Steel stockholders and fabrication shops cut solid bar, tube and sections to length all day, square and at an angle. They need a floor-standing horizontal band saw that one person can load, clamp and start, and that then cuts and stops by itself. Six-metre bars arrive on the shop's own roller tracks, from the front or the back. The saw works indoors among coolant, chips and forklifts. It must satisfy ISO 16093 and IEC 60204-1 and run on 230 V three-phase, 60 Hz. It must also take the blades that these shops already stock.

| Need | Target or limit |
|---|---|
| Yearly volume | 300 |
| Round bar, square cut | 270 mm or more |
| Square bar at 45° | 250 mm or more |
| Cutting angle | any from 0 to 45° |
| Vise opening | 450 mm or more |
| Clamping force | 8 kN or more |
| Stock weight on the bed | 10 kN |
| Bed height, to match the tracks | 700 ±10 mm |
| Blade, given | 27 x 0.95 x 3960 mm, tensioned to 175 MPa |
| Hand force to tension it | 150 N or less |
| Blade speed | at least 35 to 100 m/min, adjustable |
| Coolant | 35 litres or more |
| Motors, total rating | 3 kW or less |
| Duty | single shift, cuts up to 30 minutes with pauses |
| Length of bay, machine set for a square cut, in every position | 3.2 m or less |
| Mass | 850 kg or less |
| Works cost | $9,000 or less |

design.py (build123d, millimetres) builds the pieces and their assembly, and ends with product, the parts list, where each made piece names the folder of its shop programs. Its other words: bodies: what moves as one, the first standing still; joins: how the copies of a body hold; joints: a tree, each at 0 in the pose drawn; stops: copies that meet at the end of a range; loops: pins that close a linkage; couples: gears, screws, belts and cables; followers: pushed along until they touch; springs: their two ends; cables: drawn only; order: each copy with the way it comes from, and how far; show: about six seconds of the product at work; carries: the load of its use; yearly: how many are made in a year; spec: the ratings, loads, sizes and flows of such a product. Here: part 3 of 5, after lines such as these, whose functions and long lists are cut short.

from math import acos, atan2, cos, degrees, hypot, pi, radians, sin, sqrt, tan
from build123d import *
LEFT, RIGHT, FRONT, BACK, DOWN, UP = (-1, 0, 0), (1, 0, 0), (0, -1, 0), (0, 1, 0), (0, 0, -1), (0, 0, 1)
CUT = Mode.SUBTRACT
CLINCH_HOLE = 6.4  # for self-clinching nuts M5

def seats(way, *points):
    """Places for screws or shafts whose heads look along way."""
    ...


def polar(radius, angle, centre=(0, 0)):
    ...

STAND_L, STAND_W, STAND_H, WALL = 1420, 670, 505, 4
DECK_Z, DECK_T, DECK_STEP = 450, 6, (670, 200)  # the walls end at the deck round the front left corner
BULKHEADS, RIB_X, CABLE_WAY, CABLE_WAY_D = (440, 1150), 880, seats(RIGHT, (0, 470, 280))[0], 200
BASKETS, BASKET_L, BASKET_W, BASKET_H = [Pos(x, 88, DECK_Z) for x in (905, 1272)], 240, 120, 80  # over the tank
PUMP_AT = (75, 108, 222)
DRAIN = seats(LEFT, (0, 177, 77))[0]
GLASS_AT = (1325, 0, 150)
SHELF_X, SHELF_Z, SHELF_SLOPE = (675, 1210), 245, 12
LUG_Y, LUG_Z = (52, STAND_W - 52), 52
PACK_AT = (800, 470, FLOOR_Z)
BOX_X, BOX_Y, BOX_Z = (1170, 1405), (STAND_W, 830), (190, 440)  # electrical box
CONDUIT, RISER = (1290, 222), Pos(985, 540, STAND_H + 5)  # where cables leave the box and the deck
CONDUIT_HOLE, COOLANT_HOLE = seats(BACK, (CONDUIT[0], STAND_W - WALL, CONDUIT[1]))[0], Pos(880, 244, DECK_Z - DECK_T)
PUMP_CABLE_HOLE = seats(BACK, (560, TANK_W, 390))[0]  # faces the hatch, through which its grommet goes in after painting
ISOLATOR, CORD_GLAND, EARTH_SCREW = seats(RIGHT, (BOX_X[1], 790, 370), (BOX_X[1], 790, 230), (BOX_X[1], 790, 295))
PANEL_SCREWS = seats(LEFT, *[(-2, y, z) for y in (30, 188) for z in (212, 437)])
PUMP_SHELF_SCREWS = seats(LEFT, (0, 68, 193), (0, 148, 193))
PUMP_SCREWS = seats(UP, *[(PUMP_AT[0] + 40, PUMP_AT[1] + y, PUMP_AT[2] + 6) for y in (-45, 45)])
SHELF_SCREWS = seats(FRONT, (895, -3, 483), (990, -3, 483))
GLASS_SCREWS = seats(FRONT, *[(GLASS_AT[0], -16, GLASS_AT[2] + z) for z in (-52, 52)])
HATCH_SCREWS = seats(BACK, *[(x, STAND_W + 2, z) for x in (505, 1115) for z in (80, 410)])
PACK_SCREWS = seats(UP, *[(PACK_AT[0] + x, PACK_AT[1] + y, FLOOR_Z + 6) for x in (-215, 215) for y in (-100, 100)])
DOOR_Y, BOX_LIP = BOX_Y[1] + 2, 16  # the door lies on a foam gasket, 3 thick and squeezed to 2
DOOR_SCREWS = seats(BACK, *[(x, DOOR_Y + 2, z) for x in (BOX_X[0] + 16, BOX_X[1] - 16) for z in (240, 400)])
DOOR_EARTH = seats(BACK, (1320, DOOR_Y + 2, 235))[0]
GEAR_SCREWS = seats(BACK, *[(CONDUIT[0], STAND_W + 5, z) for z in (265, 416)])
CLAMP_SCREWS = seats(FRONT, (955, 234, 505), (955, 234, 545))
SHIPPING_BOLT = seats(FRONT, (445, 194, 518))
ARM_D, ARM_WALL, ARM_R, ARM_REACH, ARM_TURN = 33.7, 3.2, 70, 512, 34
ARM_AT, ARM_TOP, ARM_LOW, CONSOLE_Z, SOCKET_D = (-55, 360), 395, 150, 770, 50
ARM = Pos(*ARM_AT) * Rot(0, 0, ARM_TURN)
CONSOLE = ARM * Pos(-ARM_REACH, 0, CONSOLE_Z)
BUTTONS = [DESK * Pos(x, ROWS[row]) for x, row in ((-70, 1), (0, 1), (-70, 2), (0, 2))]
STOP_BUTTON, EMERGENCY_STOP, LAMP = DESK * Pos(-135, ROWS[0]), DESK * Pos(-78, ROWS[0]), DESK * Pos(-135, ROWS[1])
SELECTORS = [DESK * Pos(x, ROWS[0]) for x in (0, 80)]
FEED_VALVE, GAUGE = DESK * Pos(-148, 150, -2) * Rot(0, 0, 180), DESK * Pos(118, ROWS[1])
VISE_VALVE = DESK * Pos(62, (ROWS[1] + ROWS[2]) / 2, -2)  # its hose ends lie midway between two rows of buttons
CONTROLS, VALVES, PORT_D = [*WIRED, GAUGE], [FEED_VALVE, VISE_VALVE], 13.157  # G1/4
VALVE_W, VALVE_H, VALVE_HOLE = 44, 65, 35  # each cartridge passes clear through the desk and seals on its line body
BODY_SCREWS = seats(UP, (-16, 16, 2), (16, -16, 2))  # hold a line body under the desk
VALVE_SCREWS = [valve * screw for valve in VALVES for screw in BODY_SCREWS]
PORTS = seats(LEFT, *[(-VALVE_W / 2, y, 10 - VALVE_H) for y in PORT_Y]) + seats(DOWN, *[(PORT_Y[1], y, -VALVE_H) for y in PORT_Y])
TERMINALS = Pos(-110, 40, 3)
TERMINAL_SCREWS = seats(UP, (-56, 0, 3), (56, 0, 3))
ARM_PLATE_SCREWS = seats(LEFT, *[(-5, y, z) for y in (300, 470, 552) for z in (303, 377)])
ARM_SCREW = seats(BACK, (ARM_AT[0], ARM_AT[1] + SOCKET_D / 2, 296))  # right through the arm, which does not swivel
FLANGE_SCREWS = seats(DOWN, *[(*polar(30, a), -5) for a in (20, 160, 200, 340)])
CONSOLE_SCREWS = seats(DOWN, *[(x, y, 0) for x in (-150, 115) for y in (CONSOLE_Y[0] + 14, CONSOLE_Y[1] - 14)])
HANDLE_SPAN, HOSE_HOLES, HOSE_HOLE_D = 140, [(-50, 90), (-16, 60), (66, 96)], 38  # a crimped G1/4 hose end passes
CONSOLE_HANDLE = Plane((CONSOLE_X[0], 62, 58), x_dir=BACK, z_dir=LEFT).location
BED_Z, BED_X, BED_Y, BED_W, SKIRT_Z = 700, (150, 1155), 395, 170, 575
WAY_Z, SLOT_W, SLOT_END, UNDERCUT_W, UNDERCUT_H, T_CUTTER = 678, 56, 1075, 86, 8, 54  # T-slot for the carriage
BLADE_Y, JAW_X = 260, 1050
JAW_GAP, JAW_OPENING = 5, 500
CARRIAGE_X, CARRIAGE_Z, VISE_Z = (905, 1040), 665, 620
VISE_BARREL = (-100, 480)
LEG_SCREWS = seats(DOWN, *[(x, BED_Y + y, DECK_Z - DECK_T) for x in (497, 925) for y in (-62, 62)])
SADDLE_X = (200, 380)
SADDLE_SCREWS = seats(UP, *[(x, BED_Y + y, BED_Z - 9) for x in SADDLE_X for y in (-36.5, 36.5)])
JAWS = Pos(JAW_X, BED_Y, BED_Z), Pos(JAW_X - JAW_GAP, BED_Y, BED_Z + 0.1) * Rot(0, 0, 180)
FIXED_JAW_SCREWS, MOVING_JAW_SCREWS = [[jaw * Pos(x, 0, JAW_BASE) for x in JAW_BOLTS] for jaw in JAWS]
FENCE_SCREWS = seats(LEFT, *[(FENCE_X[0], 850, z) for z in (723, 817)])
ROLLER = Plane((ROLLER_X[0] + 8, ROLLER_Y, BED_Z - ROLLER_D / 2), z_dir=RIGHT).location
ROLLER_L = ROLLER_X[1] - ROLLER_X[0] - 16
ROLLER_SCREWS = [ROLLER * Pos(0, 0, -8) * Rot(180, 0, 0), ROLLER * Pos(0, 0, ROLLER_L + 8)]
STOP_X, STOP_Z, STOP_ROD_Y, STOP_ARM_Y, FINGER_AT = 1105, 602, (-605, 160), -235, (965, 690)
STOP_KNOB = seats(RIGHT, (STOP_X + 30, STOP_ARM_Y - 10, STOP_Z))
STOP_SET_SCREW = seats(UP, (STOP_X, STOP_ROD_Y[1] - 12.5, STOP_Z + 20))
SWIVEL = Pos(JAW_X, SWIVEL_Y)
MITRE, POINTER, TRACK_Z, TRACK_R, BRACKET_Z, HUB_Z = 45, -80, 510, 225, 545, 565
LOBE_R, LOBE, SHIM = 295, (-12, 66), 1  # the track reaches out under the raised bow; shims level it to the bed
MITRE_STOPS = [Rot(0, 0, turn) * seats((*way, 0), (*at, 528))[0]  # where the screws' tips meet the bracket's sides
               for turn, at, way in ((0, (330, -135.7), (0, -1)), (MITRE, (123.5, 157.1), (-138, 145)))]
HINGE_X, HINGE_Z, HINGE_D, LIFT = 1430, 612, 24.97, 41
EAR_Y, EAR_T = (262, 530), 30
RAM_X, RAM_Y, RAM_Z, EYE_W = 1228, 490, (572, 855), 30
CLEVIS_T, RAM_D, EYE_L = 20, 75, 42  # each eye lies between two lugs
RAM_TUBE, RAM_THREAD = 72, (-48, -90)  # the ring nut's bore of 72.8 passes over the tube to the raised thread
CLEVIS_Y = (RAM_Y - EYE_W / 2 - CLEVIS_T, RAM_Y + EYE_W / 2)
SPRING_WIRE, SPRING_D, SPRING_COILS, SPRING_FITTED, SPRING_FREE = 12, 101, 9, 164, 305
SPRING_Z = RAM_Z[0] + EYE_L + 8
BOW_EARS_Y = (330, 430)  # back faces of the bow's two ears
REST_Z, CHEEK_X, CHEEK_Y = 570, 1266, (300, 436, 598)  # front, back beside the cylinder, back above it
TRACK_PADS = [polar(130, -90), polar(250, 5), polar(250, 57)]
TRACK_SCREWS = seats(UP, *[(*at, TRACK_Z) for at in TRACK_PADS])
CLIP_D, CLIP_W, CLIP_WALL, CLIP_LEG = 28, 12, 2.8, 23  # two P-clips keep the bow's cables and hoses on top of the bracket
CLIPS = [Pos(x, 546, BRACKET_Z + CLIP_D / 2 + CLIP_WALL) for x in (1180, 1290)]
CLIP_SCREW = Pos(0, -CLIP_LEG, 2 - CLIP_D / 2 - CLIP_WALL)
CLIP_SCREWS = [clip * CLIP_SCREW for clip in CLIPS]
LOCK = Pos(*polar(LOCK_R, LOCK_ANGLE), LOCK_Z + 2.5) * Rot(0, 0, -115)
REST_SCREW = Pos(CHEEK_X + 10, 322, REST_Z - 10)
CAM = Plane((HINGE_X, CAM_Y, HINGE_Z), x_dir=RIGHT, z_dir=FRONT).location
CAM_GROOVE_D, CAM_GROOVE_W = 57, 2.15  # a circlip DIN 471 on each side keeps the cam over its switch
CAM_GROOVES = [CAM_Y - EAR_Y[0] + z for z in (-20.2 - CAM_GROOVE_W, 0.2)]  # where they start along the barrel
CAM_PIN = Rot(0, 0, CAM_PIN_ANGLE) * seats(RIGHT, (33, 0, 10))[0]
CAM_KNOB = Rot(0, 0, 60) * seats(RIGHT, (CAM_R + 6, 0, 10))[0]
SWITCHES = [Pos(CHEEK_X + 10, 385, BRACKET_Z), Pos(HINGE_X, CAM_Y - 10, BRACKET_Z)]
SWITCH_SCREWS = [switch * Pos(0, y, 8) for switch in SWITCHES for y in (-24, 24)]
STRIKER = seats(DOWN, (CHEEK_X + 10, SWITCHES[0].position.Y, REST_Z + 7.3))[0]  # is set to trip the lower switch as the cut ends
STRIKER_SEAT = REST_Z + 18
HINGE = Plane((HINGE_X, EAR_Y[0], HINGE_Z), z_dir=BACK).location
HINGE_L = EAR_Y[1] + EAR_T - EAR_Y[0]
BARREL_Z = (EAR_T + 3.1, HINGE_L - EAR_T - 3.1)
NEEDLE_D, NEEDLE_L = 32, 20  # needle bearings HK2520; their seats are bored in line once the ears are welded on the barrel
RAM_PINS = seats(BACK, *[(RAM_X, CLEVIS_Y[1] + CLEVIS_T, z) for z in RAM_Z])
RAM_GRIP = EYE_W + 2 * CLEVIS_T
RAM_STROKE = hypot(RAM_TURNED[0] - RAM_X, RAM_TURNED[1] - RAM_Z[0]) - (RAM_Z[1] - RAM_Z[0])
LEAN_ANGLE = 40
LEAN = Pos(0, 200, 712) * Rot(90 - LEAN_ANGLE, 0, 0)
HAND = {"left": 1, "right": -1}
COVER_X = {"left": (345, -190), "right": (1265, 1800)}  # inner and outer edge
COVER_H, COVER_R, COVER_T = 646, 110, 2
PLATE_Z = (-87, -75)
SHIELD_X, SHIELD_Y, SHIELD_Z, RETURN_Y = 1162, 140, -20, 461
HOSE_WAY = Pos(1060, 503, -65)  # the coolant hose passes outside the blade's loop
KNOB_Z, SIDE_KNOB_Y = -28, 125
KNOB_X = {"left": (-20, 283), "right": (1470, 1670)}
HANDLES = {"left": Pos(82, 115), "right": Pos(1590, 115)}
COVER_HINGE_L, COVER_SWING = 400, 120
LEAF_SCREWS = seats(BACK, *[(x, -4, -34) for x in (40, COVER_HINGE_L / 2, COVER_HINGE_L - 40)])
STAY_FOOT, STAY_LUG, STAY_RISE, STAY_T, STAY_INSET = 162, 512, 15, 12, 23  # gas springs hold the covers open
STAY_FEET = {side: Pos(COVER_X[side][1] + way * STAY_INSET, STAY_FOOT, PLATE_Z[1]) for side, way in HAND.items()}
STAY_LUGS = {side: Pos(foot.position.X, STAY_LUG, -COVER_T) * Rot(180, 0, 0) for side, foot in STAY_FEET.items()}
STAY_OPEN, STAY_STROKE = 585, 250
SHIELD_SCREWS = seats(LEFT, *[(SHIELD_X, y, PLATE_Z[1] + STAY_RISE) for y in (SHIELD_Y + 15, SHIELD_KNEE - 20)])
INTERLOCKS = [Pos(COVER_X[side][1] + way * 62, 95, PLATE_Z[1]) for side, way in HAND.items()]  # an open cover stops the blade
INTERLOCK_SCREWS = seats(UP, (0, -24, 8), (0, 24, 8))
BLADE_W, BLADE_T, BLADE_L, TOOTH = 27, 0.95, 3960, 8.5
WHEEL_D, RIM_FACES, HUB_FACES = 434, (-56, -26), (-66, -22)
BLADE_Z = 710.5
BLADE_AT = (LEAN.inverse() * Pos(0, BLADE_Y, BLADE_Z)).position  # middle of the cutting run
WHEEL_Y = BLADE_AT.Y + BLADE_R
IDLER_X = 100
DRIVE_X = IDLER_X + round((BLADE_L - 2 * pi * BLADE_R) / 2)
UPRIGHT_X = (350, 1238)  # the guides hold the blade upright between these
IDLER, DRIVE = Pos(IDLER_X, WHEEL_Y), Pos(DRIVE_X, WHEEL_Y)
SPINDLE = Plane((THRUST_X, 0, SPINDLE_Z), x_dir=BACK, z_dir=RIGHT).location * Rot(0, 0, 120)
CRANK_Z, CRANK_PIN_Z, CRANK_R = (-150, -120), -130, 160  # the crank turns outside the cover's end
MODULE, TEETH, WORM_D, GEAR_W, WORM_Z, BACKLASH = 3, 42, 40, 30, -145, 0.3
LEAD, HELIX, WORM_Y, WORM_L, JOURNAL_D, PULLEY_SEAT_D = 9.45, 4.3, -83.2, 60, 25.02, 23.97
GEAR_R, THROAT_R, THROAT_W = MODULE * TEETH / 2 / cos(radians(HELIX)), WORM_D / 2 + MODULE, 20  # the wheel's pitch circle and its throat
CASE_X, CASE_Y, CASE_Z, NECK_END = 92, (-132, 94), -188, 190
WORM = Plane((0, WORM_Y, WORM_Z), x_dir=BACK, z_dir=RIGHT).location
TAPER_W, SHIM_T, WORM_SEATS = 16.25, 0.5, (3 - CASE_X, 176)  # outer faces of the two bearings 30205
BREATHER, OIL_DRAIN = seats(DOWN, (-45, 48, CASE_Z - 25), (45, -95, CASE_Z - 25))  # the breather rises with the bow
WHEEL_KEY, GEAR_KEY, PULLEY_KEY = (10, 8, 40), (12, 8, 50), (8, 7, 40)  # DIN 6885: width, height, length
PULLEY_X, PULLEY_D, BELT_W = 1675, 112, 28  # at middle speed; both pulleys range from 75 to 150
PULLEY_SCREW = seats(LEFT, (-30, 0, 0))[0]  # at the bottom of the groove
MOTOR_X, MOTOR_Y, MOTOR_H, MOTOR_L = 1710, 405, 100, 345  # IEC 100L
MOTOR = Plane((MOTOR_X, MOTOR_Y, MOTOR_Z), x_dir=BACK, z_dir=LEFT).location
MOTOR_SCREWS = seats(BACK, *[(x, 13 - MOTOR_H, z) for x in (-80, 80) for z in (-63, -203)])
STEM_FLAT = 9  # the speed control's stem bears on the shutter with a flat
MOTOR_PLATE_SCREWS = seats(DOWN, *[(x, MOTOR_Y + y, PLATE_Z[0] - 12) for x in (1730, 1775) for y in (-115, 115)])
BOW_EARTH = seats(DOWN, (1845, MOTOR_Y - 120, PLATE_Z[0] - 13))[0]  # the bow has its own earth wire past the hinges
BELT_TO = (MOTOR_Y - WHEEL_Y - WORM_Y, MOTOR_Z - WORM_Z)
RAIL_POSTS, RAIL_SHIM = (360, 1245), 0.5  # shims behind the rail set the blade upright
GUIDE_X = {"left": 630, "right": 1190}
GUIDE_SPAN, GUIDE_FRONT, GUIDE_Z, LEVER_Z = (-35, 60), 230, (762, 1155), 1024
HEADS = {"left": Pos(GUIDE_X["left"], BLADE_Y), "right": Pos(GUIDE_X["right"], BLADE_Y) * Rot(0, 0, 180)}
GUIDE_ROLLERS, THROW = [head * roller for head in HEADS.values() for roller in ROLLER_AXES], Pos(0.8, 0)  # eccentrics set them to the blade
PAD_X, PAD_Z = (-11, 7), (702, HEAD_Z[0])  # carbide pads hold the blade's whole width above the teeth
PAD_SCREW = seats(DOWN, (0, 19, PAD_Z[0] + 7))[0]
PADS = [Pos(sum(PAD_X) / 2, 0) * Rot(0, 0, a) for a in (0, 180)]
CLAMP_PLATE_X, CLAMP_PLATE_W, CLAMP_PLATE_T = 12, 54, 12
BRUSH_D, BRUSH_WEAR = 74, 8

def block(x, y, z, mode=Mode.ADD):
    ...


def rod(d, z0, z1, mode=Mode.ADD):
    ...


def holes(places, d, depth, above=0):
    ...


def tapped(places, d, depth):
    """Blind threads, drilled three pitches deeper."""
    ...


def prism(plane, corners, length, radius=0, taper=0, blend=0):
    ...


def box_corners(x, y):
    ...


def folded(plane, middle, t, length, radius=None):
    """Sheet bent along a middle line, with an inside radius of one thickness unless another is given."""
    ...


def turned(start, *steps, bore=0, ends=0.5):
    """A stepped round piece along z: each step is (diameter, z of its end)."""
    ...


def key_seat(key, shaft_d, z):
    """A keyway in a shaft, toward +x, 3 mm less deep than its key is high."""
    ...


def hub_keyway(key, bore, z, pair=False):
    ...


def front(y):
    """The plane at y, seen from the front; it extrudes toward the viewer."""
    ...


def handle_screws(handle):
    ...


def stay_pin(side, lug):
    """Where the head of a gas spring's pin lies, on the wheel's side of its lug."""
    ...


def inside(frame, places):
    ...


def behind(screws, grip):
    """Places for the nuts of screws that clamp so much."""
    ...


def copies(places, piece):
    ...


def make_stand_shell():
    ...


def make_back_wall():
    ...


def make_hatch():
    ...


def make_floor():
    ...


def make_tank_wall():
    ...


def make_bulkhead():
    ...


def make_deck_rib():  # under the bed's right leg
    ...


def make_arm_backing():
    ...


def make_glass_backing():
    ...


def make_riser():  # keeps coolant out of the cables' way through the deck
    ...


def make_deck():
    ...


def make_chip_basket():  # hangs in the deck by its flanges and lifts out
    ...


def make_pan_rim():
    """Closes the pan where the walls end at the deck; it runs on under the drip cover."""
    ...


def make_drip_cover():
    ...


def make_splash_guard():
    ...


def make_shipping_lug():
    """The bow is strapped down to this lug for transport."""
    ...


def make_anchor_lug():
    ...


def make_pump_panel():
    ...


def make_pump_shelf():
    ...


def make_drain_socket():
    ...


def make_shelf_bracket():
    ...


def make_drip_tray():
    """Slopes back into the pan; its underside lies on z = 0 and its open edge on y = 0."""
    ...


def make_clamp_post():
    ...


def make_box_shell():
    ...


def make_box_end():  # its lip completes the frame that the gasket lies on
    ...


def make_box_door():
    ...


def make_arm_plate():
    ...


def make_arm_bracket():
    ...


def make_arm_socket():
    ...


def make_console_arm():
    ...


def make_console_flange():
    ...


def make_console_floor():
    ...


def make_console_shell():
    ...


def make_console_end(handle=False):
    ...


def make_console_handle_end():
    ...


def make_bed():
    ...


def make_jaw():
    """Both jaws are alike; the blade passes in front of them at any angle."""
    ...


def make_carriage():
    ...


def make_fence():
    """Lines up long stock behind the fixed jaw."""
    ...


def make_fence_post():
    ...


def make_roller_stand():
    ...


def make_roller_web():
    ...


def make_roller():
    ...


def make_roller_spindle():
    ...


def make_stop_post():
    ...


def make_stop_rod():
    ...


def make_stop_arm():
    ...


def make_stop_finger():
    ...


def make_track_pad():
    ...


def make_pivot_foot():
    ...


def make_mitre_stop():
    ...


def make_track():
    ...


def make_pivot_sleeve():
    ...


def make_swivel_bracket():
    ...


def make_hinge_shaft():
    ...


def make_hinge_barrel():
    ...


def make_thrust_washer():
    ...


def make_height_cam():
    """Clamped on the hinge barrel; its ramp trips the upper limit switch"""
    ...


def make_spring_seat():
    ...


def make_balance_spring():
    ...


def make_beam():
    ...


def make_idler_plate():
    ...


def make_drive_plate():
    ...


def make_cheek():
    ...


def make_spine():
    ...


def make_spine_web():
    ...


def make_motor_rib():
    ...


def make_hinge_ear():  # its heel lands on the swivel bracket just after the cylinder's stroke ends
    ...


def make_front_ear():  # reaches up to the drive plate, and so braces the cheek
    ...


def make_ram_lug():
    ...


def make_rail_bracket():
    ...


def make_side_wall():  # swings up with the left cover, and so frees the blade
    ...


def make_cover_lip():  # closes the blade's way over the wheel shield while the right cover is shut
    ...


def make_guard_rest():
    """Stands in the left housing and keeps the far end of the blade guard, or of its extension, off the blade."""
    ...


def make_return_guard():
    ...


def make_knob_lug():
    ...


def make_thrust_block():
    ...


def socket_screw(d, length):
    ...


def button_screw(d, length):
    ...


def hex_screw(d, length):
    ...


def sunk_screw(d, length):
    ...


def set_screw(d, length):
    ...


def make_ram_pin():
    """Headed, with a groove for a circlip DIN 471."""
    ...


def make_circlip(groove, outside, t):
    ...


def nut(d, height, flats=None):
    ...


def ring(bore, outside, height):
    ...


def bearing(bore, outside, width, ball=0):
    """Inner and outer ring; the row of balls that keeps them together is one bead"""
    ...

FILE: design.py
# ---------------------------------------------------------------- bought: units
def make_blade():  # teeth drawn on the cutting run only
    y, z = BLADE_AT.Y, BLADE_AT.Z
    twist, flat = 90 - LEAN_ANGLE, 28
    with BuildPart() as blade:
        with BuildSketch(Plane.XY.offset(z - BLADE_W / 2)):
            with Locations(((IDLER_X + DRIVE_X) / 2, WHEEL_Y)):
                SlotCenterToCenter(DRIVE_X - IDLER_X, WHEEL_D + 2 * BLADE_T)
                SlotCenterToCenter(DRIVE_X - IDLER_X, WHEEL_D, mode=CUT)
        extrude(amount=BLADE_W)
        block((IDLER_X + flat, DRIVE_X - flat), (0, WHEEL_Y), (-100, 0), CUT)
        for x0, x1 in ((IDLER_X + flat, UPRIGHT_X[0]), (DRIVE_X - flat, UPRIGHT_X[1])):
            for k in range(5):
                with BuildSketch(Plane.YZ.offset(x0 + (x1 - x0) * k / 4)):
                    with Locations((y, z)):
                        Rectangle(BLADE_T, BLADE_W, rotation=-twist * k / 4)
            loft()
        with BuildSketch(Plane.YZ.offset(UPRIGHT_X[0])):
            with Locations((y, z)):
                Rectangle(BLADE_T, BLADE_W, rotation=-twist)
        extrude(amount=UPRIGHT_X[1] - UPRIGHT_X[0])
        tips = BLADE_Z - BLADE_W / 2
        with BuildSketch(Plane(LEAN.inverse() * front(BLADE_Y + 1).location)):
            with Locations((sum(UPRIGHT_X) / 2, tips)), GridLocations(TOOTH, 0, int((UPRIGHT_X[1] - UPRIGHT_X[0]) / TOOTH) - 1, 1):
                Polygon((0, 0), (0, 3), (TOOTH - 0.5, 0), align=None)
        extrude(amount=2, mode=CUT)
    return blade.part


def make_worm_wheel():
    """The rim and the teeth are hollowed round the worm, so that they bear along a line."""
    base_r, half, hub = GEAR_R * cos(radians(20)), GEAR_W / 2, CASE_Z - WORM_Z + GEAR_W / 2
    involute = lambda r: tan(acos(base_r / r)) - acos(base_r / r)
    throat = lambda z: THROAT_R - sqrt(THROAT_R ** 2 - z ** 2)
    with BuildPart() as gap:
        for z in ((half + 0.5) * k / 3 for k in range(-3, 4)):
            rise, middle = throat(z), degrees(pi / TEETH + z * tan(radians(HELIX)) / GEAR_R)
            width = lambda r: degrees(pi / 2 / TEETH + (BACKLASH / 2 - rise * tan(radians(20))) / GEAR_R - involute(GEAR_R) + involute(r))
            radii = [GEAR_R + rise + k * MODULE for k in (-1.25, -0.2, 1.1)]
            with BuildSketch(Plane.XY.offset(half + z)):
                with BuildLine():
                    flanks = [ThreePointArc(*[polar(r, middle + side * width(r)) for r in radii]) for side in (-1, 1)]
                    for end in (0, 1):
                        Line(flanks[0] @ end, flanks[1] @ end)
                make_face()
        loft()
    with BuildPart() as wheel:
        add(turned(hub, (52, hub + 2), (62, 0), (2 * (GEAR_R + MODULE + throat(THROAT_W / 2)), GEAR_W), bore=42, ends=0))
        with Locations((0, 0, half)):
            Torus(GEAR_R + MODULE + THROAT_R, THROAT_R, mode=CUT)
        with PolarLocations(0, TEETH):
            add(gap.part, mode=CUT)
        hub_keyway(GEAR_KEY, 42, (hub, GEAR_W), pair=True)
    return wheel.part


def make_guide_pad():
    with BuildPart() as pad:
        block((-(PAD_X[1] - PAD_X[0]) / 2, (PAD_X[1] - PAD_X[0]) / 2), (BLADE_T / 2 + 0.02, 27), PAD_Z)
        holes([PAD_SCREW], 7, 20)
        holes([PAD_SCREW], 11.5, 0, 7)
    return pad.part


def make_motor_housing():
    with BuildPart() as housing:
        add(turned(80 - MOTOR_L, (172, -50), (188, -10), (80, -1), bore=28.2, ends=0))
        with BuildSketch(Plane.XY.offset(-50)):
            with PolarLocations(88, 15, start_angle=-15, angular_range=225):
                Rectangle(20, 4)
        extrude(amount=130 - MOTOR_L)
        block((-97, 97), (-MOTOR_H, 13 - MOTOR_H), (-221, -45))
        block((-60, 60), (-MOTOR_H, -60), (-221, -45))
        block((-52, 52), (70, 150), (-150, -45))  # terminal box
        holes(MOTOR_SCREWS, 12, 13)
    return housing.part


def make_motor_cowl():
    with BuildPart() as cowl:
        rod(200, -MOTOR_L, 80 - MOTOR_L)
        fillet(cowl.edges().sort_by(Axis.Z)[0], 14)
        rod(168, 3 - MOTOR_L, 80 - MOTOR_L, CUT)
        with PolarLocations(50, 12):
            block((-25, 25), (-4, 4), (-MOTOR_L, 3 - MOTOR_L), CUT)
    return cowl.part


def make_motor_shaft():
    with BuildPart() as shaft:
        rod(28, -250, 60)
        add(key_seat((8, 7, 50), 28, 32))
    return shaft.part


def pulley_discs():
    gap = lambda r: BELT_W / 2 - (PULLEY_D / 2 + 2.5 - r) * tan(radians(13))
    with BuildPart() as discs:
        with BuildSketch(Plane.XZ):
            Polygon((0, -24), (80, -24), (80, -gap(80)), (30, -gap(30)), (30, gap(30)), (80, gap(80)), (80, 24), (0, 24), align=None)
        revolve(axis=Axis.Z)
        holes([PULLEY_SCREW], 8, 20)
    return discs.part


def make_motor_pulley():
    """Its knob screws the two discs together for a faster blade, through a thrust bearing in the hub."""
    with BuildPart() as pulley:
        add(pulley_discs())
        rod(64, 24, 70)
        rod(28, -24, 26, CUT)
        rod(24.1, 45, 70, CUT)
        hub_keyway((8, 7, 50), 28, (-24, 26))
    return pulley.part


def make_speed_stem():
    with BuildPart() as stem:
        rod(24, 45.1, 90)
        block((-12, 12), (-12, -STEM_FLAT), (78, 90), CUT)
    return stem.part


def make_worm_pulley():
    """A spring in the long hub closes the discs and keeps the belt tight."""
    with BuildPart() as pulley:
        add(pulley_discs())
        rod(84, -76, -24)
        rod(24, -76, 24, CUT)
        hub_keyway(PULLEY_KEY, 24, (-76, 24))
    return pulley.part


def make_belt():
    span, r, low = hypot(*BELT_TO), PULLEY_D / 2, BELT_W / 2 - 8 * tan(radians(13))
    with BuildPart() as belt:
        with BuildLine():
            Line((0, r), (span, r))
            ThreePointArc((span, r), (span + r, 0), (span, -r))
            Line((span, -r), (0, -r))
            ThreePointArc((0, -r), (-r, 0), (0, r))
        with BuildSketch(Plane.YZ):
            Polygon((r + 2.5, -BELT_W / 2), (r + 2.5, BELT_W / 2), (r - 5.5, low), (r - 5.5, -low), align=None)
        sweep()
    return belt.part


def make_vise_barrel():
    x0, x1 = VISE_BARREL
    with BuildPart() as barrel:
        with Locations(Plane((0, BED_Y, VISE_Z), z_dir=RIGHT).location):
            add(turned(x0, (76, x0 + 30), (72, x1 - 30), (76, x1), ends=2))
        for x in SADDLE_X:
            block((x - 20, x + 20), (BED_Y - 42.5, BED_Y + 42.5), (VISE_Z, WAY_Z))
        with Locations(Plane((0, BED_Y, VISE_Z), z_dir=RIGHT).location):
            rod(63, x0 + 15, x1 - 30, CUT)
            rod(30.1, x0 + 15, x1, CUT)
        tapped(SADDLE_SCREWS, 8, 30)
    return barrel.part

def make_vise_rod():
    piston = VISE_BARREL[0] + 15 + JAW_OPENING - JAW_GAP
    with BuildPart() as ram:
        add(turned(piston, (62.9, piston + 30), (30, CARRIAGE_X[1] - 30), (20, CARRIAGE_X[1] + 14), ends=0))
    return ram.part


def ram_eye(length):
    with BuildPart() as eye:
        Cylinder(22, EYE_W - 1, rotation=(90, 0, 0))
        block((-18, 18), (0.5 - EYE_W / 2, EYE_W / 2 - 0.5), (0, length))
        Cylinder(10.05, EYE_W, rotation=(90, 0, 0), mode=CUT)
    return eye.part

def make_lift_barrel():
    gland = -70 - RAM_STROKE
    with BuildPart() as barrel:
        add(turned(gland - 22, (RAM_TUBE, RAM_THREAD[1]), (RAM_D, -32), ends=3))
        rod(63, gland, -44, CUT)
        rod(30.1, gland - 22, -44, CUT)
        add(ram_eye(-32))
    return barrel.part


def make_lift_rod():
    piston = RAM_Z[1] - RAM_Z[0] - 70
    return turned(EYE_L - 20, (20, EYE_L + 13), (30, piston), (62.9, piston + 25), ends=0)


def make_rod_eye():
    with BuildPart() as eye:
        add(ram_eye(EYE_L))
        rod(20, EYE_L - 24, EYE_L, CUT)
    return eye.part


def make_ring_nut():
    with BuildPart() as part:
        add(ring(RAM_D, 98, 13))
        with PolarLocations(49, 4):
            block((-3.5, 1), (-4, 4), (0, 13), CUT)
    return part.part


def stay_eye(way):
    with BuildPart() as eye:
        Cylinder(8, 10, rotation=(0, 90, 0))
        block((-4, 4), (-4, 4), (0, way * 21))
        Cylinder(4.05, 10, rotation=(0, 90, 0), mode=CUT)
    return eye.part


def make_stay_tube():
    with BuildPart() as tube:
        add(turned(-312, (18, -20), ends=1))
        rod(8.1, -312, -24, CUT)
        add(stay_eye(-1))
    return tube.part


def make_stay_rod():
    with BuildPart() as plunger:
        rod(8, 20, STAY_OPEN - 290)
        add(stay_eye(1))
    return plunger.part


def make_power_pack():
    with BuildPart() as pack:
        block((-230, 230), (-120, 120), (0, 6))
        block((-195, 195), (-120, 120), (6, 110))  # tank
        with Locations((-90, 0)):
            add(turned(110, (160, 125), (140, 330), ends=5))  # motor
        block((20, 180), (-50, 50), (110, 170))  # manifold
        with Locations((100, 0, 170)), GridLocations(40, 0, 4, 1):
            block((-17, 17), (-85, 85), (0, 45))  # solenoid valves
        holes(inside(Pos(PACK_AT).inverse(), PACK_SCREWS), 9, 6)
    return pack.part


def make_coolant_pump():
    with BuildPart() as pump:
        block((-50, 50), (-55, 55), (0, 6))
        add(turned(-20, (18, 0), (80, 40), (92, 155), ends=3))
        holes(inside(Pos(PUMP_AT).inverse(), PUMP_SCREWS), 6.6, 6)
    return pump.part


def make_switchgear():
    y = BOX_Y[0] + 2
    with BuildPart() as gear:
        block((1202, 1373), (y, y + 3), (255, 423))
        for x in (1205, 1248, 1291):
            block((x, x + 40), (y, y + 110), (338, 403))  # contactors with overload relays
        block((1334, 1370), (y, y + 70), (338, 403))  # fuses
        block((1302, 1370), (y, y + 75), (268, 328))  # transformer
        block((1205, 1278), (y, y + 45), (278, 313))  # terminals
        holes(GEAR_SCREWS, 4.5, 3)
    return gear.part


def make_terminals():
    with BuildPart() as terminals:
        block((-63, 63), (-10, 10), (0, 3))
        block((-48, 48), (-10, 10), (3, 18))
        holes(TERMINAL_SCREWS, 3.4, 3)
    return terminals.part


def make_isolator():
    with BuildPart() as isolator:
        add(make_control((48, 8)))
        block((-22, 22), (-6, 6), (8, 30))
    return isolator.part


def make_clinch_nut():
    return turned(-0.9, (CLINCH_HOLE, 0), (8.7, 2), bore=5, ends=0)


def make_grommet(hole, t):
    return turned(-2, (hole + 2, 0), (hole, t), (hole + 2, t + 2), bore=hole - 6)


def make_sight_glass():
    with BuildPart() as frame:
        add(prism(Plane.XZ, box_corners((-22, 22), (-72, 72)), 16, 6))
        block((-8, 8), (-16, -6), (-34, 34), CUT)
        holes(inside(Pos(GLASS_AT).inverse(), GLASS_SCREWS), 10.5, 16)
    return frame.part


def make_hollow_bolt():
    """Coolant rises into the level gauge through it."""
    with BuildPart() as bolt:
        add(hex_screw(10, 30))
        rod(4, -30, -6, CUT)
    return bolt.part


def make_sight_tube():
    with BuildPart() as tube:
        block((-8, 8), (-13, -6), (-34, 34))
    return tube.part


def make_hose_clamp():
    with BuildPart() as clamp:
        block((940, 970), (234, 254), (492, 558))
        holes(seats(LEFT, (940, 244, 525)), 10, 30)
        holes(CLAMP_SCREWS, 6.6, 20)
    return clamp.part


def make_cable_clip():  # band and lining drawn as one
    r = CLIP_D / 2 + CLIP_WALL
    with BuildPart() as clip:
        Cylinder(r, CLIP_W, rotation=(0, 90, 0))
        block((-CLIP_W / 2, CLIP_W / 2), (-CLIP_LEG - CLIP_W / 2, 0), (-r, 2 - r))
        Cylinder(CLIP_D / 2, CLIP_W, rotation=(0, 90, 0), mode=CUT)
        holes([CLIP_SCREW], 5.3, 2)
    return clip.part


def make_handle():
    end = HANDLE_SPAN / 2 + 14
    with BuildPart() as handle:
        arch = [(-end, 0), (-end, 14), (24 - end, 42), (end - 24, 42), (end, 14), (end, 0), (end - 28, 0), (end - 40, 28), (40 - end, 28), (28 - end, 0)]
        add(prism(front(14), arch, 28))
        fillet(handle.edges().filter_by(Axis.Y).group_by(Axis.Z)[-1], 8)
        holes(handle_screws(Location()), 6.6, 12)
        holes(handle_screws(Location()), 13, 0, 30)
    return handle.part


def make_lever(stud):
    with BuildPart() as lever:
        add(turned(-stud, (12, 0), (21, 10), (28, 41), ends=1))
        for x, z, width in ((6, 30, 8.5), (35, 36, 7), (108, 54, 9)):
            with BuildSketch(Plane.YZ.offset(x)):
                with Locations((0, z)):
                    Ellipse(width, 6)
        loft()
    return lever.part


def make_star_knob(d, thread, stud):
    with BuildPart() as knob:
        with BuildSketch(Plane.XY.offset(0.31 * d)) as star:
            Circle(d / 2)
            with PolarLocations(0.56 * d, 7):
                Circle(0.15 * d, mode=CUT)
            fillet(star.vertices(), 0.06 * d)
        extrude(amount=0.33 * d)
        add(turned(-stud, (thread, 0), (0.38 * d, 0.4 * d), ends=0))
    return knob.part


def make_tension_crank():
    end, shoulder = CRANK_Z
    with BuildPart() as crank:
        rod(30, end, shoulder)
        block((-CRANK_R, 0), (-10, 10), (end, end + 12))
        with Locations((-CRANK_R, 0)):
            add(turned(end - 75, (24, end + 12), ends=4))
        rod(16, end, shoulder, CUT)
        holes(seats(BACK, (0, 20, CRANK_PIN_Z)), 5, 40)
    return crank.part


def hinge_leaf(fixed):
    """Five knuckles on a pin along x; the fixed leaf carries the pin and the stop."""
    step = COVER_HINGE_L / 5
    along = Plane.YZ.location
    with BuildPart() as leaf:
        block((0, COVER_HINGE_L), *(((-6, -4), (-45, -8)) if fixed else ((-32, -7), (-3, -1))))
        for k in range(0 if fixed else 1, 5, 2):
            x = (k * step + 0.2 * (k > 0), (k + 1) * step - 0.2 * (k < 4))
            with Locations(along):
                rod(8.4, *x)
            block(x, *(((-6, -3), (-9, -1)) if fixed else ((-8, -2), (-3, -1))))
            if fixed:
                with Locations(Rot(-COVER_SWING, 0, 0)):
                    block(x, (-14, 0), (1, 4))
        with Locations(along):
            rod(5 if fixed else 5.06, 0, COVER_HINGE_L, Mode.ADD if fixed else CUT)
        if fixed:
            holes(LEAF_SCREWS, 6.6, 2)
    return leaf.part


def make_brush():
    with BuildPart() as brush:
        add(turned(-39.8, (20, -17), (BRUSH_D, -3), (20, -0.2), bore=10.1, ends=0))
        with PolarLocations(BRUSH_D / 2, 30):
            block((-14, 1), (-0.8, 0.8), (-17, -3), CUT)
    return brush.part


def make_coolant_tap():
    with BuildPart() as tap:
        add(turned(-8, (9.73, 0), (13, 30), (8, 48), bore=5, ends=0))
        block((-2.5, 2.5), (-12, 12), (12, 20))
        rod(5, -8, 48, CUT)
    return tap.part


def make_coolant_tee():
    with BuildPart() as tee:
        block((-20, 20), (-10, 10), (-22, -2))
        holes([Location()], 6, 12)
    return tee.part


def make_switch():
    with BuildPart() as switch:
        block((-10, 10), (-32, 32), (0, 8))
        block((-10, 10), (-17, 17), (0, 20))
        rod(8.2, 6, 20, CUT)
        holes([Pos(0, y, 8) for y in (-24, 24)], 5.5, 8)
    return switch.part


def make_interlock():
    with BuildPart() as switch:
        block((-10, 10), (-32, 32), (0, 8))
        block((-10, 10), (-17, 17), (0, 58))
        block((-7, 7), (-4, 4), (36, 58), CUT)
        holes(INTERLOCK_SCREWS, 5.5, 8)
    return switch.part


def make_interlock_key():
    top = -COVER_T - PLATE_Z[1]
    with BuildPart() as key:
        add(folded(Plane.YZ.offset(-6), [(0, 40), (0, top - 1), (30, top - 1)], 2, 12))
    return key.part


def make_door_gasket():
    with BuildPart() as gasket:
        add(prism(front(DOOR_Y), box_corners(BOX_X, BOX_Z), 2, 3))
        block((BOX_X[0] + 25, BOX_X[1] - 25), (BOX_Y[1], DOOR_Y), (BOX_Z[0] + BOX_LIP, BOX_Z[1] - BOX_LIP), CUT)
        holes(DOOR_SCREWS, 5.5, 4)
    return gasket.part


def make_control(*head):
    """A control for a 22 mm panel hole, with the steps of its head."""
    with BuildPart() as control:
        add(turned(-45, (22, 0), *head))
    return control.part


def make_valve_body():
    with BuildPart() as body:
        block((-VALVE_W / 2, VALVE_W / 2), (-VALVE_W / 2, VALVE_W / 2), (-VALVE_H, 0))
        rod(22, -46, 0, CUT)
        holes(PORTS, PORT_D, 12)
        tapped(BODY_SCREWS, 5, 14)
    return body.part


def make_selector_grip():
    with BuildPart() as grip:
        rod(23, 11, 15)
        block((-14, 14), (-4, 4), (13, 30))
    return grip.part


def make_vise_valve():
    with BuildPart() as valve:
        add(make_control((34, 10), (28, 16), (33, 36)))
        with Locations(Plane((-3, 6, 24), z_dir=(-0.3, 0.7, 0.65)).location):
            add(turned(0, (11, 26), (20, 72), ends=3))
    return valve.part


def make_gauge():
    with BuildPart() as gauge:
        add(make_control((27, 6), (14, 22)))
        rod(PORT_D, -45, -33, CUT)
        with Locations(Plane((0, 0, 50), z_dir=LEFT).location):
            add(turned(-14, (61, 10), (66, 17), ends=1.5))
            rod(56, 14, 15, CUT)
            rod(53, 15, 17, CUT)  # bezel
    return gauge.part


def make_gauge_dial():
    with BuildPart() as dial:
        with Locations(Plane((0, 0, 50), z_dir=LEFT).location):
            rod(56, 14, 15)
            block((-5, 22), (-1, 1), (15, 16))
    return dial.part


def make_cable_tie():
    """Goes round the arm and the hoses beside it."""
    with BuildPart() as tie:
        with BuildSketch(Plane.XY.offset(-4)):
            for grow, mode in ((1.5, Mode.ADD), (0, CUT)):
                with Locations(polar(9, 55)):
                    SlotOverall(ARM_D + 18 + 2 * grow, ARM_D + 2 * grow, rotation=55, mode=mode)
        extrude(amount=8)
    return tie.part


# ---------------------------------------------------------------- assembly
SIDES = ("left", "right")
TIES = [ARM * Pos(-ARM_REACH, 0, z) for z in (512, 284)] + [ARM * Pos(x, 0, ARM_LOW) * Rot(0, -90, 0) for x in (-430, -290, -120)]
ANCHORS = [Pos(x, y, LUG_Z) * Rot(0, 0, a) for x, a in ((0, 180), (STAND_L, 0)) for y in LUG_Y]
LUGS = ([Pos(x, COVER_T) for side in SIDES for x in KNOB_X[side]]
        + [Pos(COVER_X[side][1] + HAND[side] * COVER_T, SIDE_KNOB_Y) * Rot(0, 0, -90 * HAND[side]) for side in SIDES])
SHIELD_LUGS = [Pos(SHIELD_X + 2 + STAY_T / 2, screw.position.Y, PLATE_Z[1]) for screw in SHIELD_SCREWS]
ALL_HANDLES = [LEAN * HANDLES["left"], LEAN * HANDLES["right"], CONSOLE * CONSOLE_HANDLE]
HANDLE_SCREWS = [screw for handle in ALL_HANDLES for screw in handle_screws(handle)]
GUIDES = [Pos(GUIDE_X[side], 0) for side in SIDES]
CLAMP_PLATES = [Pos(GUIDE_X[side] + HAND[side] * CLAMP_PLATE_X, 0) for side in SIDES]
GUIDE_LEVERS = [plate * Plane((0, GUIDE_FRONT, LEVER_Z), x_dir=(lean, 0, -1), z_dir=FRONT).location for plate, lean in zip(CLAMP_PLATES, (0, 0.3))]
STOP_LEVER = Plane((FINGER_AT[0], STOP_ARM_Y - 22.5, FINGER_AT[1]), x_dir=(0.35, 0, -1), z_dir=FRONT).location
TENSION, GEARBOX = LEAN * IDLER, LEAN * DRIVE
WORM_AT, SPINDLE_AT, MOTOR_AT = GEARBOX * WORM, TENSION * SPINDLE, LEAN * MOTOR
PULLEYS = [MOTOR_AT * Pos(0, 0, MOTOR_X - PULLEY_X), WORM_AT * Pos(0, 0, PULLEY_X - DRIVE_X)]
GEAR_AT = GEARBOX * Rot(0, 0, -90)  # a tooth points down into the worm
STAY_PINS = [[LEAN * stay_pin(side, lugs[side]) for side in SIDES] for lugs in (STAY_LUGS, STAY_FEET)]
STAY_EYES = [[(pin * Pos(0, 0, -6)).position for pin in pins] for pins in STAY_PINS]
STAY_WAY = (STAY_EYES[0][0] - STAY_EYES[1][0]).normalized()
STAY_TUBES, STAY_RODS = [[Plane(eye, x_dir=RIGHT, z_dir=STAY_WAY).location for eye in eyes] for eyes in STAY_EYES]
GUIDE_PINS = [roller * THROW * Pos(0, 0, 1.6) for roller in GUIDE_ROLLERS]
PLUGS = [DRAIN * Pos(0, 0, 21.5), GEARBOX * OIL_DRAIN * Pos(0, 0, 1.5)]
LEG_HEADS = [screw * Pos(0, 0, 1.5) for screw in LEG_SCREWS]
MOTOR_WASHERS = inside(LEAN, MOTOR_PLATE_SCREWS) + inside(MOTOR_AT, MOTOR_SCREWS)
STOP_SCREWS = [SWIVEL * tip * Pos(0, 0, 40) for tip in MITRE_STOPS]
STOP_BLOCKS = [Plane((*tuple((screw * Pos(0, 0, -32)).position)[:2], 0), x_dir=Plane(screw).z_dir, z_dir=UP).location for screw in STOP_SCREWS]
ALL_PADS = [head * pad for head in HEADS.values() for pad in PADS]
RAM = Pos(RAM_X, RAM_Y)
HOSE_TIES = [Plane(at, z_dir=way).location for at, way in (((-327, 195, 295), (12, 5, 4)), ((-69, 225, 486), (5, 1, 6)))]
UNDER = Rot(180, 0, 0)

if __name__ == "__main__":
    m4x8, m5x10, m6x10, m6x20, m8x25 = button_screw(4, 8), button_screw(5, 10), button_screw(6, 10), socket_screw(6, 20), socket_screw(8, 25)
    b6200, b6204, b6205, b6208, b30205 = bearing(10, 30, 9), bearing(20, 47, 14), bearing(25, 52, 15), bearing(40, 80, 18, 12), bearing(25, 52, TAPER_W)
    roller_bearings = [ROLLER * Pos(0, 0, z) for z in (0, ROLLER_L - 14)]
    idler_bearings = [TENSION * Pos(0, 0, z) for z in (HUB_FACES[0], HUB_FACES[1] - 15)]
    output_bearings = [GEARBOX * Pos(0, 0, z) for z in (-117, CASE_Z - 18)]
    worm_bearings = [WORM_AT * Pos(0, 0, z) for z in (WORM_SEATS[0], WORM_SEATS[1] - TAPER_W)]
    hinge_ends = [HINGE * UNDER, HINGE * Pos(0, 0, HINGE_L)]
    knob, button = make_star_knob(32, 6, 12), make_control((29, 10))
    assembly = Compound(children=[
        Location() * make_stand_shell(),  # Stand shell-1
        Location() * make_back_wall(),  # Back wall-1
        Location() * make_floor(),  # Floor-1
        Location() * make_tank_wall(),  # Tank wall-1
        *copies([Pos(x, 0) for x in BULKHEADS], make_bulkhead()),  # Bulkhead
        Location() * make_arm_backing(),  # Arm backing-1
        Location() * make_glass_backing(),  # Glass backing-1
        Location() * make_deck_rib(),  # Deck rib-1
        Location() * make_deck(),  # Deck-1
        RISER * make_riser(),  # Riser-1
        RISER * turned(-14, (41.9, 0), (48, 4), bore=36),  # Riser bush-1
        *copies(BASKETS, make_chip_basket()),  # Chip basket
        Location() * make_pan_rim(),  # Pan rim-1
        Location() * make_drip_cover(),  # Drip cover-1
        Location() * make_splash_guard(),  # Splash guard-1
        Location() * make_shipping_lug(),  # Shipping lug-1
        *copies(SHIPPING_BOLT, hex_screw(12, 16)),  # Shipping bolt
        *copies(ANCHORS, make_anchor_lug()),  # Anchor lug
        DRAIN * make_drain_socket(),  # Drain socket-1
        *copies(PLUGS, hex_screw(12, 16)),  # Drain plug
        *copies(behind(PLUGS + LEG_HEADS, 0), ring(12.2, 18, 1.5)),  # Sealing ring
        Location() * make_hatch(),  # Hatch-1

        *copies(HATCH_SCREWS, m4x8),  # Hatch screw
        Location() * make_pump_panel(),  # Pump panel-1
        *copies(PANEL_SCREWS, m4x8),  # Panel screw
        *copies(PUMP_SHELF_SCREWS, m6x10),  # Pump shelf screw
        Location() * make_pump_shelf(),  # Pump shelf-1
        Pos(PUMP_AT) * make_coolant_pump(),  # Coolant pump-1
        *copies(PUMP_SCREWS, socket_screw(6, 12)),  # Pump screw

        Pos(PACK_AT) * make_power_pack(),  # Power pack-1
        *copies(PACK_SCREWS, hex_screw(8, 20)),  # Pack screw
        Pos(GLASS_AT) * make_sight_glass(),  # Sight glass-1
        Pos(GLASS_AT) * make_sight_tube(),  # Sight tube-1
        *copies(GLASS_SCREWS, make_hollow_bolt()),  # Glass screw
        Location() * make_shelf_bracket(),  # Shelf bracket-1
        Pos(0, 0, STAND_H) * Rot(-SHELF_SLOPE, 0, 0) * make_drip_tray(),  # Drip tray-1
        *copies(SHELF_SCREWS, hex_screw(8, 16)),  # Shelf screw
        *copies(behind(PACK_SCREWS, 6 + WALL) + behind(SHELF_SCREWS, 3 + WALL), nut(8, 6.8)),  # Stand nut
        Location() * make_clamp_post(),  # Clamp post-1
        Location() * make_hose_clamp(),  # Hose clamp-1
        *copies(CLAMP_SCREWS, socket_screw(6, 30)),  # Hose clamp screw
        Location() * make_box_shell(),  # Box shell-1
        *copies([Pos(sum(BOX_X) / 2, 0, z) * Rot(0, a, 0) for z, a in zip(BOX_Z, (0, 180))], make_box_end()),  # Box end
        Location() * make_box_door(),  # Box door-1
        Location() * make_door_gasket(),  # Door gasket-1
        CONDUIT_HOLE * make_grommet(42, WALL + 2),  # Box grommet-1
        PUMP_CABLE_HOLE * make_grommet(18, WALL),  # Tank grommet-1
        *copies([Pos(x, 0) * CABLE_WAY for x in BULKHEADS], make_grommet(CABLE_WAY_D, WALL)),  # Bulkhead grommet
        COOLANT_HOLE * make_grommet(18, DECK_T),  # Deck grommet-1
        Location() * make_switchgear(),  # Switchgear-1
        *copies(GEAR_SCREWS, button_screw(4, 10)),  # Switchgear screw
        *copies(DOOR_SCREWS, button_screw(5, 12)),  # Box screw
        *copies(behind(DOOR_SCREWS, 6) + behind(inside(CONSOLE, CONSOLE_SCREWS), 5), make_clinch_nut()),  # Clinch nut
        ISOLATOR * make_isolator(),  # Isolator-1
        CORD_GLAND * turned(-12, (22, 0), (30, 5), (26, 26), bore=13),  # Cord gland-1
        *copies([EARTH_SCREW, LEAN * BOW_EARTH, DOOR_EARTH], hex_screw(6, 16)),  # Earth screw
        *copies([place for stud in (EARTH_SCREW, DOOR_EARTH) for grip in (2, 8.2) for place in behind([stud], grip)], nut(6, 5.2)),  # Earth nut
        *copies(behind([EARTH_SCREW], 7.2) + behind([LEAN * BOW_EARTH], 0) + behind([DOOR_EARTH], 7.2), ring(6.4, 11, 1)),  # Earth lug
        Location() * make_arm_plate(),  # Arm plate-1
        Location() * make_arm_bracket(),  # Arm bracket-1
        Pos(*ARM_AT) * make_arm_socket(),  # Arm socket-1
        *copies(ARM_PLATE_SCREWS, button_screw(8, 20)),  # Arm plate screw
        ARM * make_console_arm(),  # Console arm-1
        *copies(ARM_SCREW, socket_screw(8, 50)),  # Arm screw
        *copies(STOP_SET_SCREW, set_screw(8, 10)),  # Set screw
        *copies(TIES, make_cable_tie()),  # Cable tie
        *copies(HOSE_TIES, ring(22, 25, 5)),  # Hose tie
        CONSOLE * make_console_flange(),  # Console flange-1
        CONSOLE * make_console_floor(),  # Console floor-1
        CONSOLE * make_console_shell(),  # Console shell-1
        CONSOLE * make_console_end(),  # Console end-1
        CONSOLE * make_console_handle_end(),  # Console handle end-1
        *copies(inside(CONSOLE, FLANGE_SCREWS), button_screw(6, 16)),  # Flange screw
        *copies(behind(inside(CONSOLE, FLANGE_SCREWS), 8), nut(6, 5.2)),  # Flange nut
        *copies([CONSOLE * Pos(at) for at in HOSE_HOLES], make_grommet(HOSE_HOLE_D, 3)),  # Console grommet
        CONSOLE * TERMINALS * make_terminals(),  # Terminals-1
        *copies(inside(CONSOLE * TERMINALS, TERMINAL_SCREWS), button_screw(3, 6)),  # Terminal screw
        *copies(inside(CONSOLE, CONSOLE_SCREWS), m5x10),  # Console screw
        *copies(inside(CONSOLE, BUTTONS), button),  # Button
        *copies(inside(CONSOLE, BUTTONS), turned(10, (22, 12))),  # Button cap
        CONSOLE * STOP_BUTTON * button,  # Stop button-1
        CONSOLE * STOP_BUTTON * turned(10, (22, 13)),  # Stop cap-1
        CONSOLE * EMERGENCY_STOP * make_control((38, 1), (29, 12)),  # Emergency stop-1
        CONSOLE * EMERGENCY_STOP * turned(12, (22, 18), (40, 28), ends=3),  # Mushroom head-1
        CONSOLE * LAMP * make_control((29, 10), (25, 18)),  # Power lamp-1
        *copies(inside(CONSOLE, SELECTORS), make_control((29, 11))),  # Selector
        *copies(inside(CONSOLE, SELECTORS), make_selector_grip()),  # Selector grip
        CONSOLE * FEED_VALVE * make_control((30, 6), (40, 19)),  # Feed valve-1
        CONSOLE * VISE_VALVE * make_vise_valve(),  # Vise valve-1
        *copies(inside(CONSOLE, VALVES), make_valve_body()),  # Valve body
        *copies(inside(CONSOLE, VALVE_SCREWS), m5x10),  # Valve screw
        CONSOLE * GAUGE * make_gauge(),  # Gauge-1
        CONSOLE * GAUGE * make_gauge_dial(),  # Gauge dial-1
        *copies(behind([*inside(CONSOLE, CONTROLS), ISOLATOR, CORD_GLAND], 2), nut(22, 5, 27)),  # Panel nut
        *copies(ALL_HANDLES, make_handle()),  # Handle
        *copies(HANDLE_SCREWS, socket_screw(6, 25)),  # Handle screw
        *copies(behind(HANDLE_SCREWS, 14), nut(6, 5.2)),  # Handle nut
        Location() * make_bed(),  # Bed-1
        *copies(LEG_HEADS, hex_screw(12, 30)),  # Leg screw
        *copies(JAWS, make_jaw()),  # Jaw
        *copies(FIXED_JAW_SCREWS + MOVING_JAW_SCREWS, socket_screw(16, 55)),  # Jaw screw
        Location() * make_fence_post(),  # Fence post-1
        Location() * make_fence(),  # Fence-1
        *copies(FENCE_SCREWS, sunk_screw(10, 20)),  # Fence screw
        Location() * make_carriage(),  # Carriage-1
        Location() * make_vise_barrel(),  # Vise barrel-1
        Plane((0, BED_Y, VISE_Z), z_dir=RIGHT).location * make_vise_rod(),  # Vise rod-1
        Plane((CARRIAGE_X[1], BED_Y, VISE_Z), z_dir=RIGHT).location * nut(20, 10),  # Vise nut-1
        *copies(SADDLE_SCREWS, m8x25),  # Saddle screw
        Location() * make_roller_stand(),  # Roller stand-1
        Location() * make_roller_web(),  # Roller web-1
        ROLLER * make_roller(),  # Roller-1
        ROLLER * make_roller_spindle(),  # Roller spindle-1
        *copies(roller_bearings, b6204[0]),  # Roller inner ring
        *copies(roller_bearings, b6204[1]),  # Roller outer ring
        *copies(ROLLER_SCREWS, hex_screw(8, 20)),  # Roller screw
        Location() * make_stop_post(),  # Stop post-1
        Plane((STOP_X, STOP_ROD_Y[0], STOP_Z), z_dir=BACK).location * make_stop_rod(),  # Stop rod-1
        Location() * make_stop_arm(),  # Stop arm-1
        STOP_LEVER * Pos(0, 0, -22.5) * make_stop_finger(),  # Stop finger-1
        *copies([SWIVEL * LOCK * UNDER, STOP_LEVER * UNDER], ring(13, 24, 2.5)),  # Lever washer
        STOP_LEVER * make_lever(40),  # Stop lever-1
        *copies(STOP_KNOB, make_star_knob(50, 10, 20)),  # Stop knob
        *copies([SWIVEL * Pos(at) for at in TRACK_PADS], make_track_pad()),  # Track pad
        SWIVEL * make_pivot_foot(),  # Pivot foot-1
        *copies([SWIVEL * Pos(*at, TRACK_Z - 20 - SHIM) for at in TRACK_PADS], ring(12.5, 60, SHIM)),  # Track shim
        SWIVEL * Pos(0, 0, TRACK_Z - 20 - SHIM) * ring(20.5, 80, SHIM),  # Pivot shim-1
        SWIVEL * make_track(),  # Track-1
        *copies(STOP_BLOCKS, make_mitre_stop()),  # Mitre stop
        *copies(STOP_SCREWS, hex_screw(12, 40)),  # Mitre screw
        *copies([screw * Pos(0, 0, -12) for screw in STOP_SCREWS], nut(12, 6)),  # Mitre nut
        *copies(inside(SWIVEL, TRACK_SCREWS), sunk_screw(12, 40)),  # Track screw
        SWIVEL * make_swivel_bracket(),  # Swivel bracket-1
        SWIVEL * make_pivot_sleeve(),  # Pivot sleeve-1
        SWIVEL * Pos(0, 0, HUB_Z - 15) * socket_screw(20, 70),  # Pivot screw-1
        SWIVEL * LOCK * make_lever(55),  # Mitre lever-1
        REST_SCREW * hex_screw(16, 40),  # Rest screw-1
        REST_SCREW * Pos(0, 0, BRACKET_Z - REST_Z + 10) * nut(16, 8),  # Rest nut-1
        *copies(SWITCHES, make_switch()),  # Limit switch
        *copies([switch * Pos(0, 0, z) for switch, z in zip(SWITCHES, (2, 1.7))], turned(8, (8, REST_Z - BRACKET_Z))),  # Switch plunger
        *copies(SWITCH_SCREWS, socket_screw(5, 16)),  # Switch screw
        *copies(CLIPS, make_cable_clip()),  # Cable clip
        *copies(CLIP_SCREWS, m5x10),  # Clip screw
        STRIKER * hex_screw(8, 25),  # Striker-1
        STRIKER * Pos(0, 0, STRIKER.position.Z - STRIKER_SEAT) * nut(8, 4),  # Striker nut-1
        HINGE * make_hinge_shaft(),  # Hinge shaft-1
        *copies(hinge_ends, ring(17, 30, 3)),  # Hinge washer
        *copies([end * Pos(0, 0, 3) for end in hinge_ends], nut(16, 14.8)),  # Hinge nut
        *copies([HINGE * Pos(0, 0, z) for z in (EAR_T, HINGE_L - EAR_T - 3)], make_thrust_washer()),  # Thrust washer
        HINGE * make_hinge_barrel(),  # Hinge barrel-1
        *copies([HINGE * Pos(0, 0, z) for z in (BARREL_Z[0], BARREL_Z[1] - NEEDLE_L)], ring(25, NEEDLE_D, NEEDLE_L)),  # Needle bearing
        CAM * CAM_PIN * UNDER * turned(0, (6, 16), ends=0.6),  # Cam pin-1
        CAM * make_height_cam(),  # Height cam-1
        *copies([HINGE * Pos(0, 0, z + 0.1) for z in CAM_GROOVES], make_circlip(CAM_GROOVE_D, 68, 2)),  # Cam circlip
        CAM * CAM_KNOB * make_star_knob(32, 6, 16),  # Cam knob-1
        RAM * Pos(0, 0, RAM_Z[1]) * make_lift_barrel(),  # Lift barrel-1
        RAM * Pos(0, 0, RAM_Z[0]) * make_lift_rod(),  # Lift rod-1
        RAM * Pos(0, 0, RAM_Z[0]) * make_rod_eye(),  # Rod eye-1
        RAM * make_spring_seat(),  # Spring seat-1
        RAM * Pos(0, 0, SPRING_Z) * make_balance_spring(),  # Balance spring-1
        RAM * Pos(0, 0, SPRING_Z + SPRING_FITTED) * make_ring_nut(),  # Ring nut-1
        *copies(RAM_PINS, make_ram_pin()),  # Ram pin
        *copies(behind(RAM_PINS, RAM_GRIP + 0.25), make_circlip(19, 24, 1.2)),  # Ram circlip
        LEAN * make_beam(),  # Beam-1
        LEAN * make_idler_plate(),  # Idler plate-1
        LEAN * make_drive_plate(),  # Drive plate-1
        Location() * make_cheek(),  # Cheek-1
        LEAN * make_spine(),  # Spine-1
        LEAN * make_spine_web(),  # Spine web-1
        LEAN * make_motor_rib(),  # Motor rib-1
        front(BOW_EARS_Y[0]).location * Pos(HINGE_X, HINGE_Z) * make_front_ear(),  # Front ear-1
        front(BOW_EARS_Y[1]).location * Pos(HINGE_X, HINGE_Z) * make_hinge_ear(),  # Hinge ear-1
        *copies([Pos(0, y) for y in CLEVIS_Y], make_ram_lug()),  # Ram lug
        *copies([Pos(x - RAIL_POSTS[0], 0) for x in RAIL_POSTS], make_rail_bracket()),  # Rail bracket
        LEAN * make_side_wall(),  # Side wall-1
        LEAN * make_cover_lip(),  # Cover lip-1
        LEAN * make_return_guard(),  # Return guard-1
        LEAN * make_guard_rest(),  # Guard rest-1
        LEAN * HOSE_WAY * make_grommet(18, 2),  # Bow grommet-1
        *copies(inside(LEAN, LUGS), make_knob_lug()),  # Knob lug

        *copies(inside(LEAN, INTERLOCKS), make_interlock()),  # Interlock switch
        *copies(inside(LEAN, INTERLOCKS), make_interlock_key()),  # Interlock key
        *copies([LEAN * switch * screw for switch in INTERLOCKS for screw in INTERLOCK_SCREWS], socket_screw(5, 16)),  # Interlock screw
        TENSION * make_thrust_block(),  # Thrust block-1
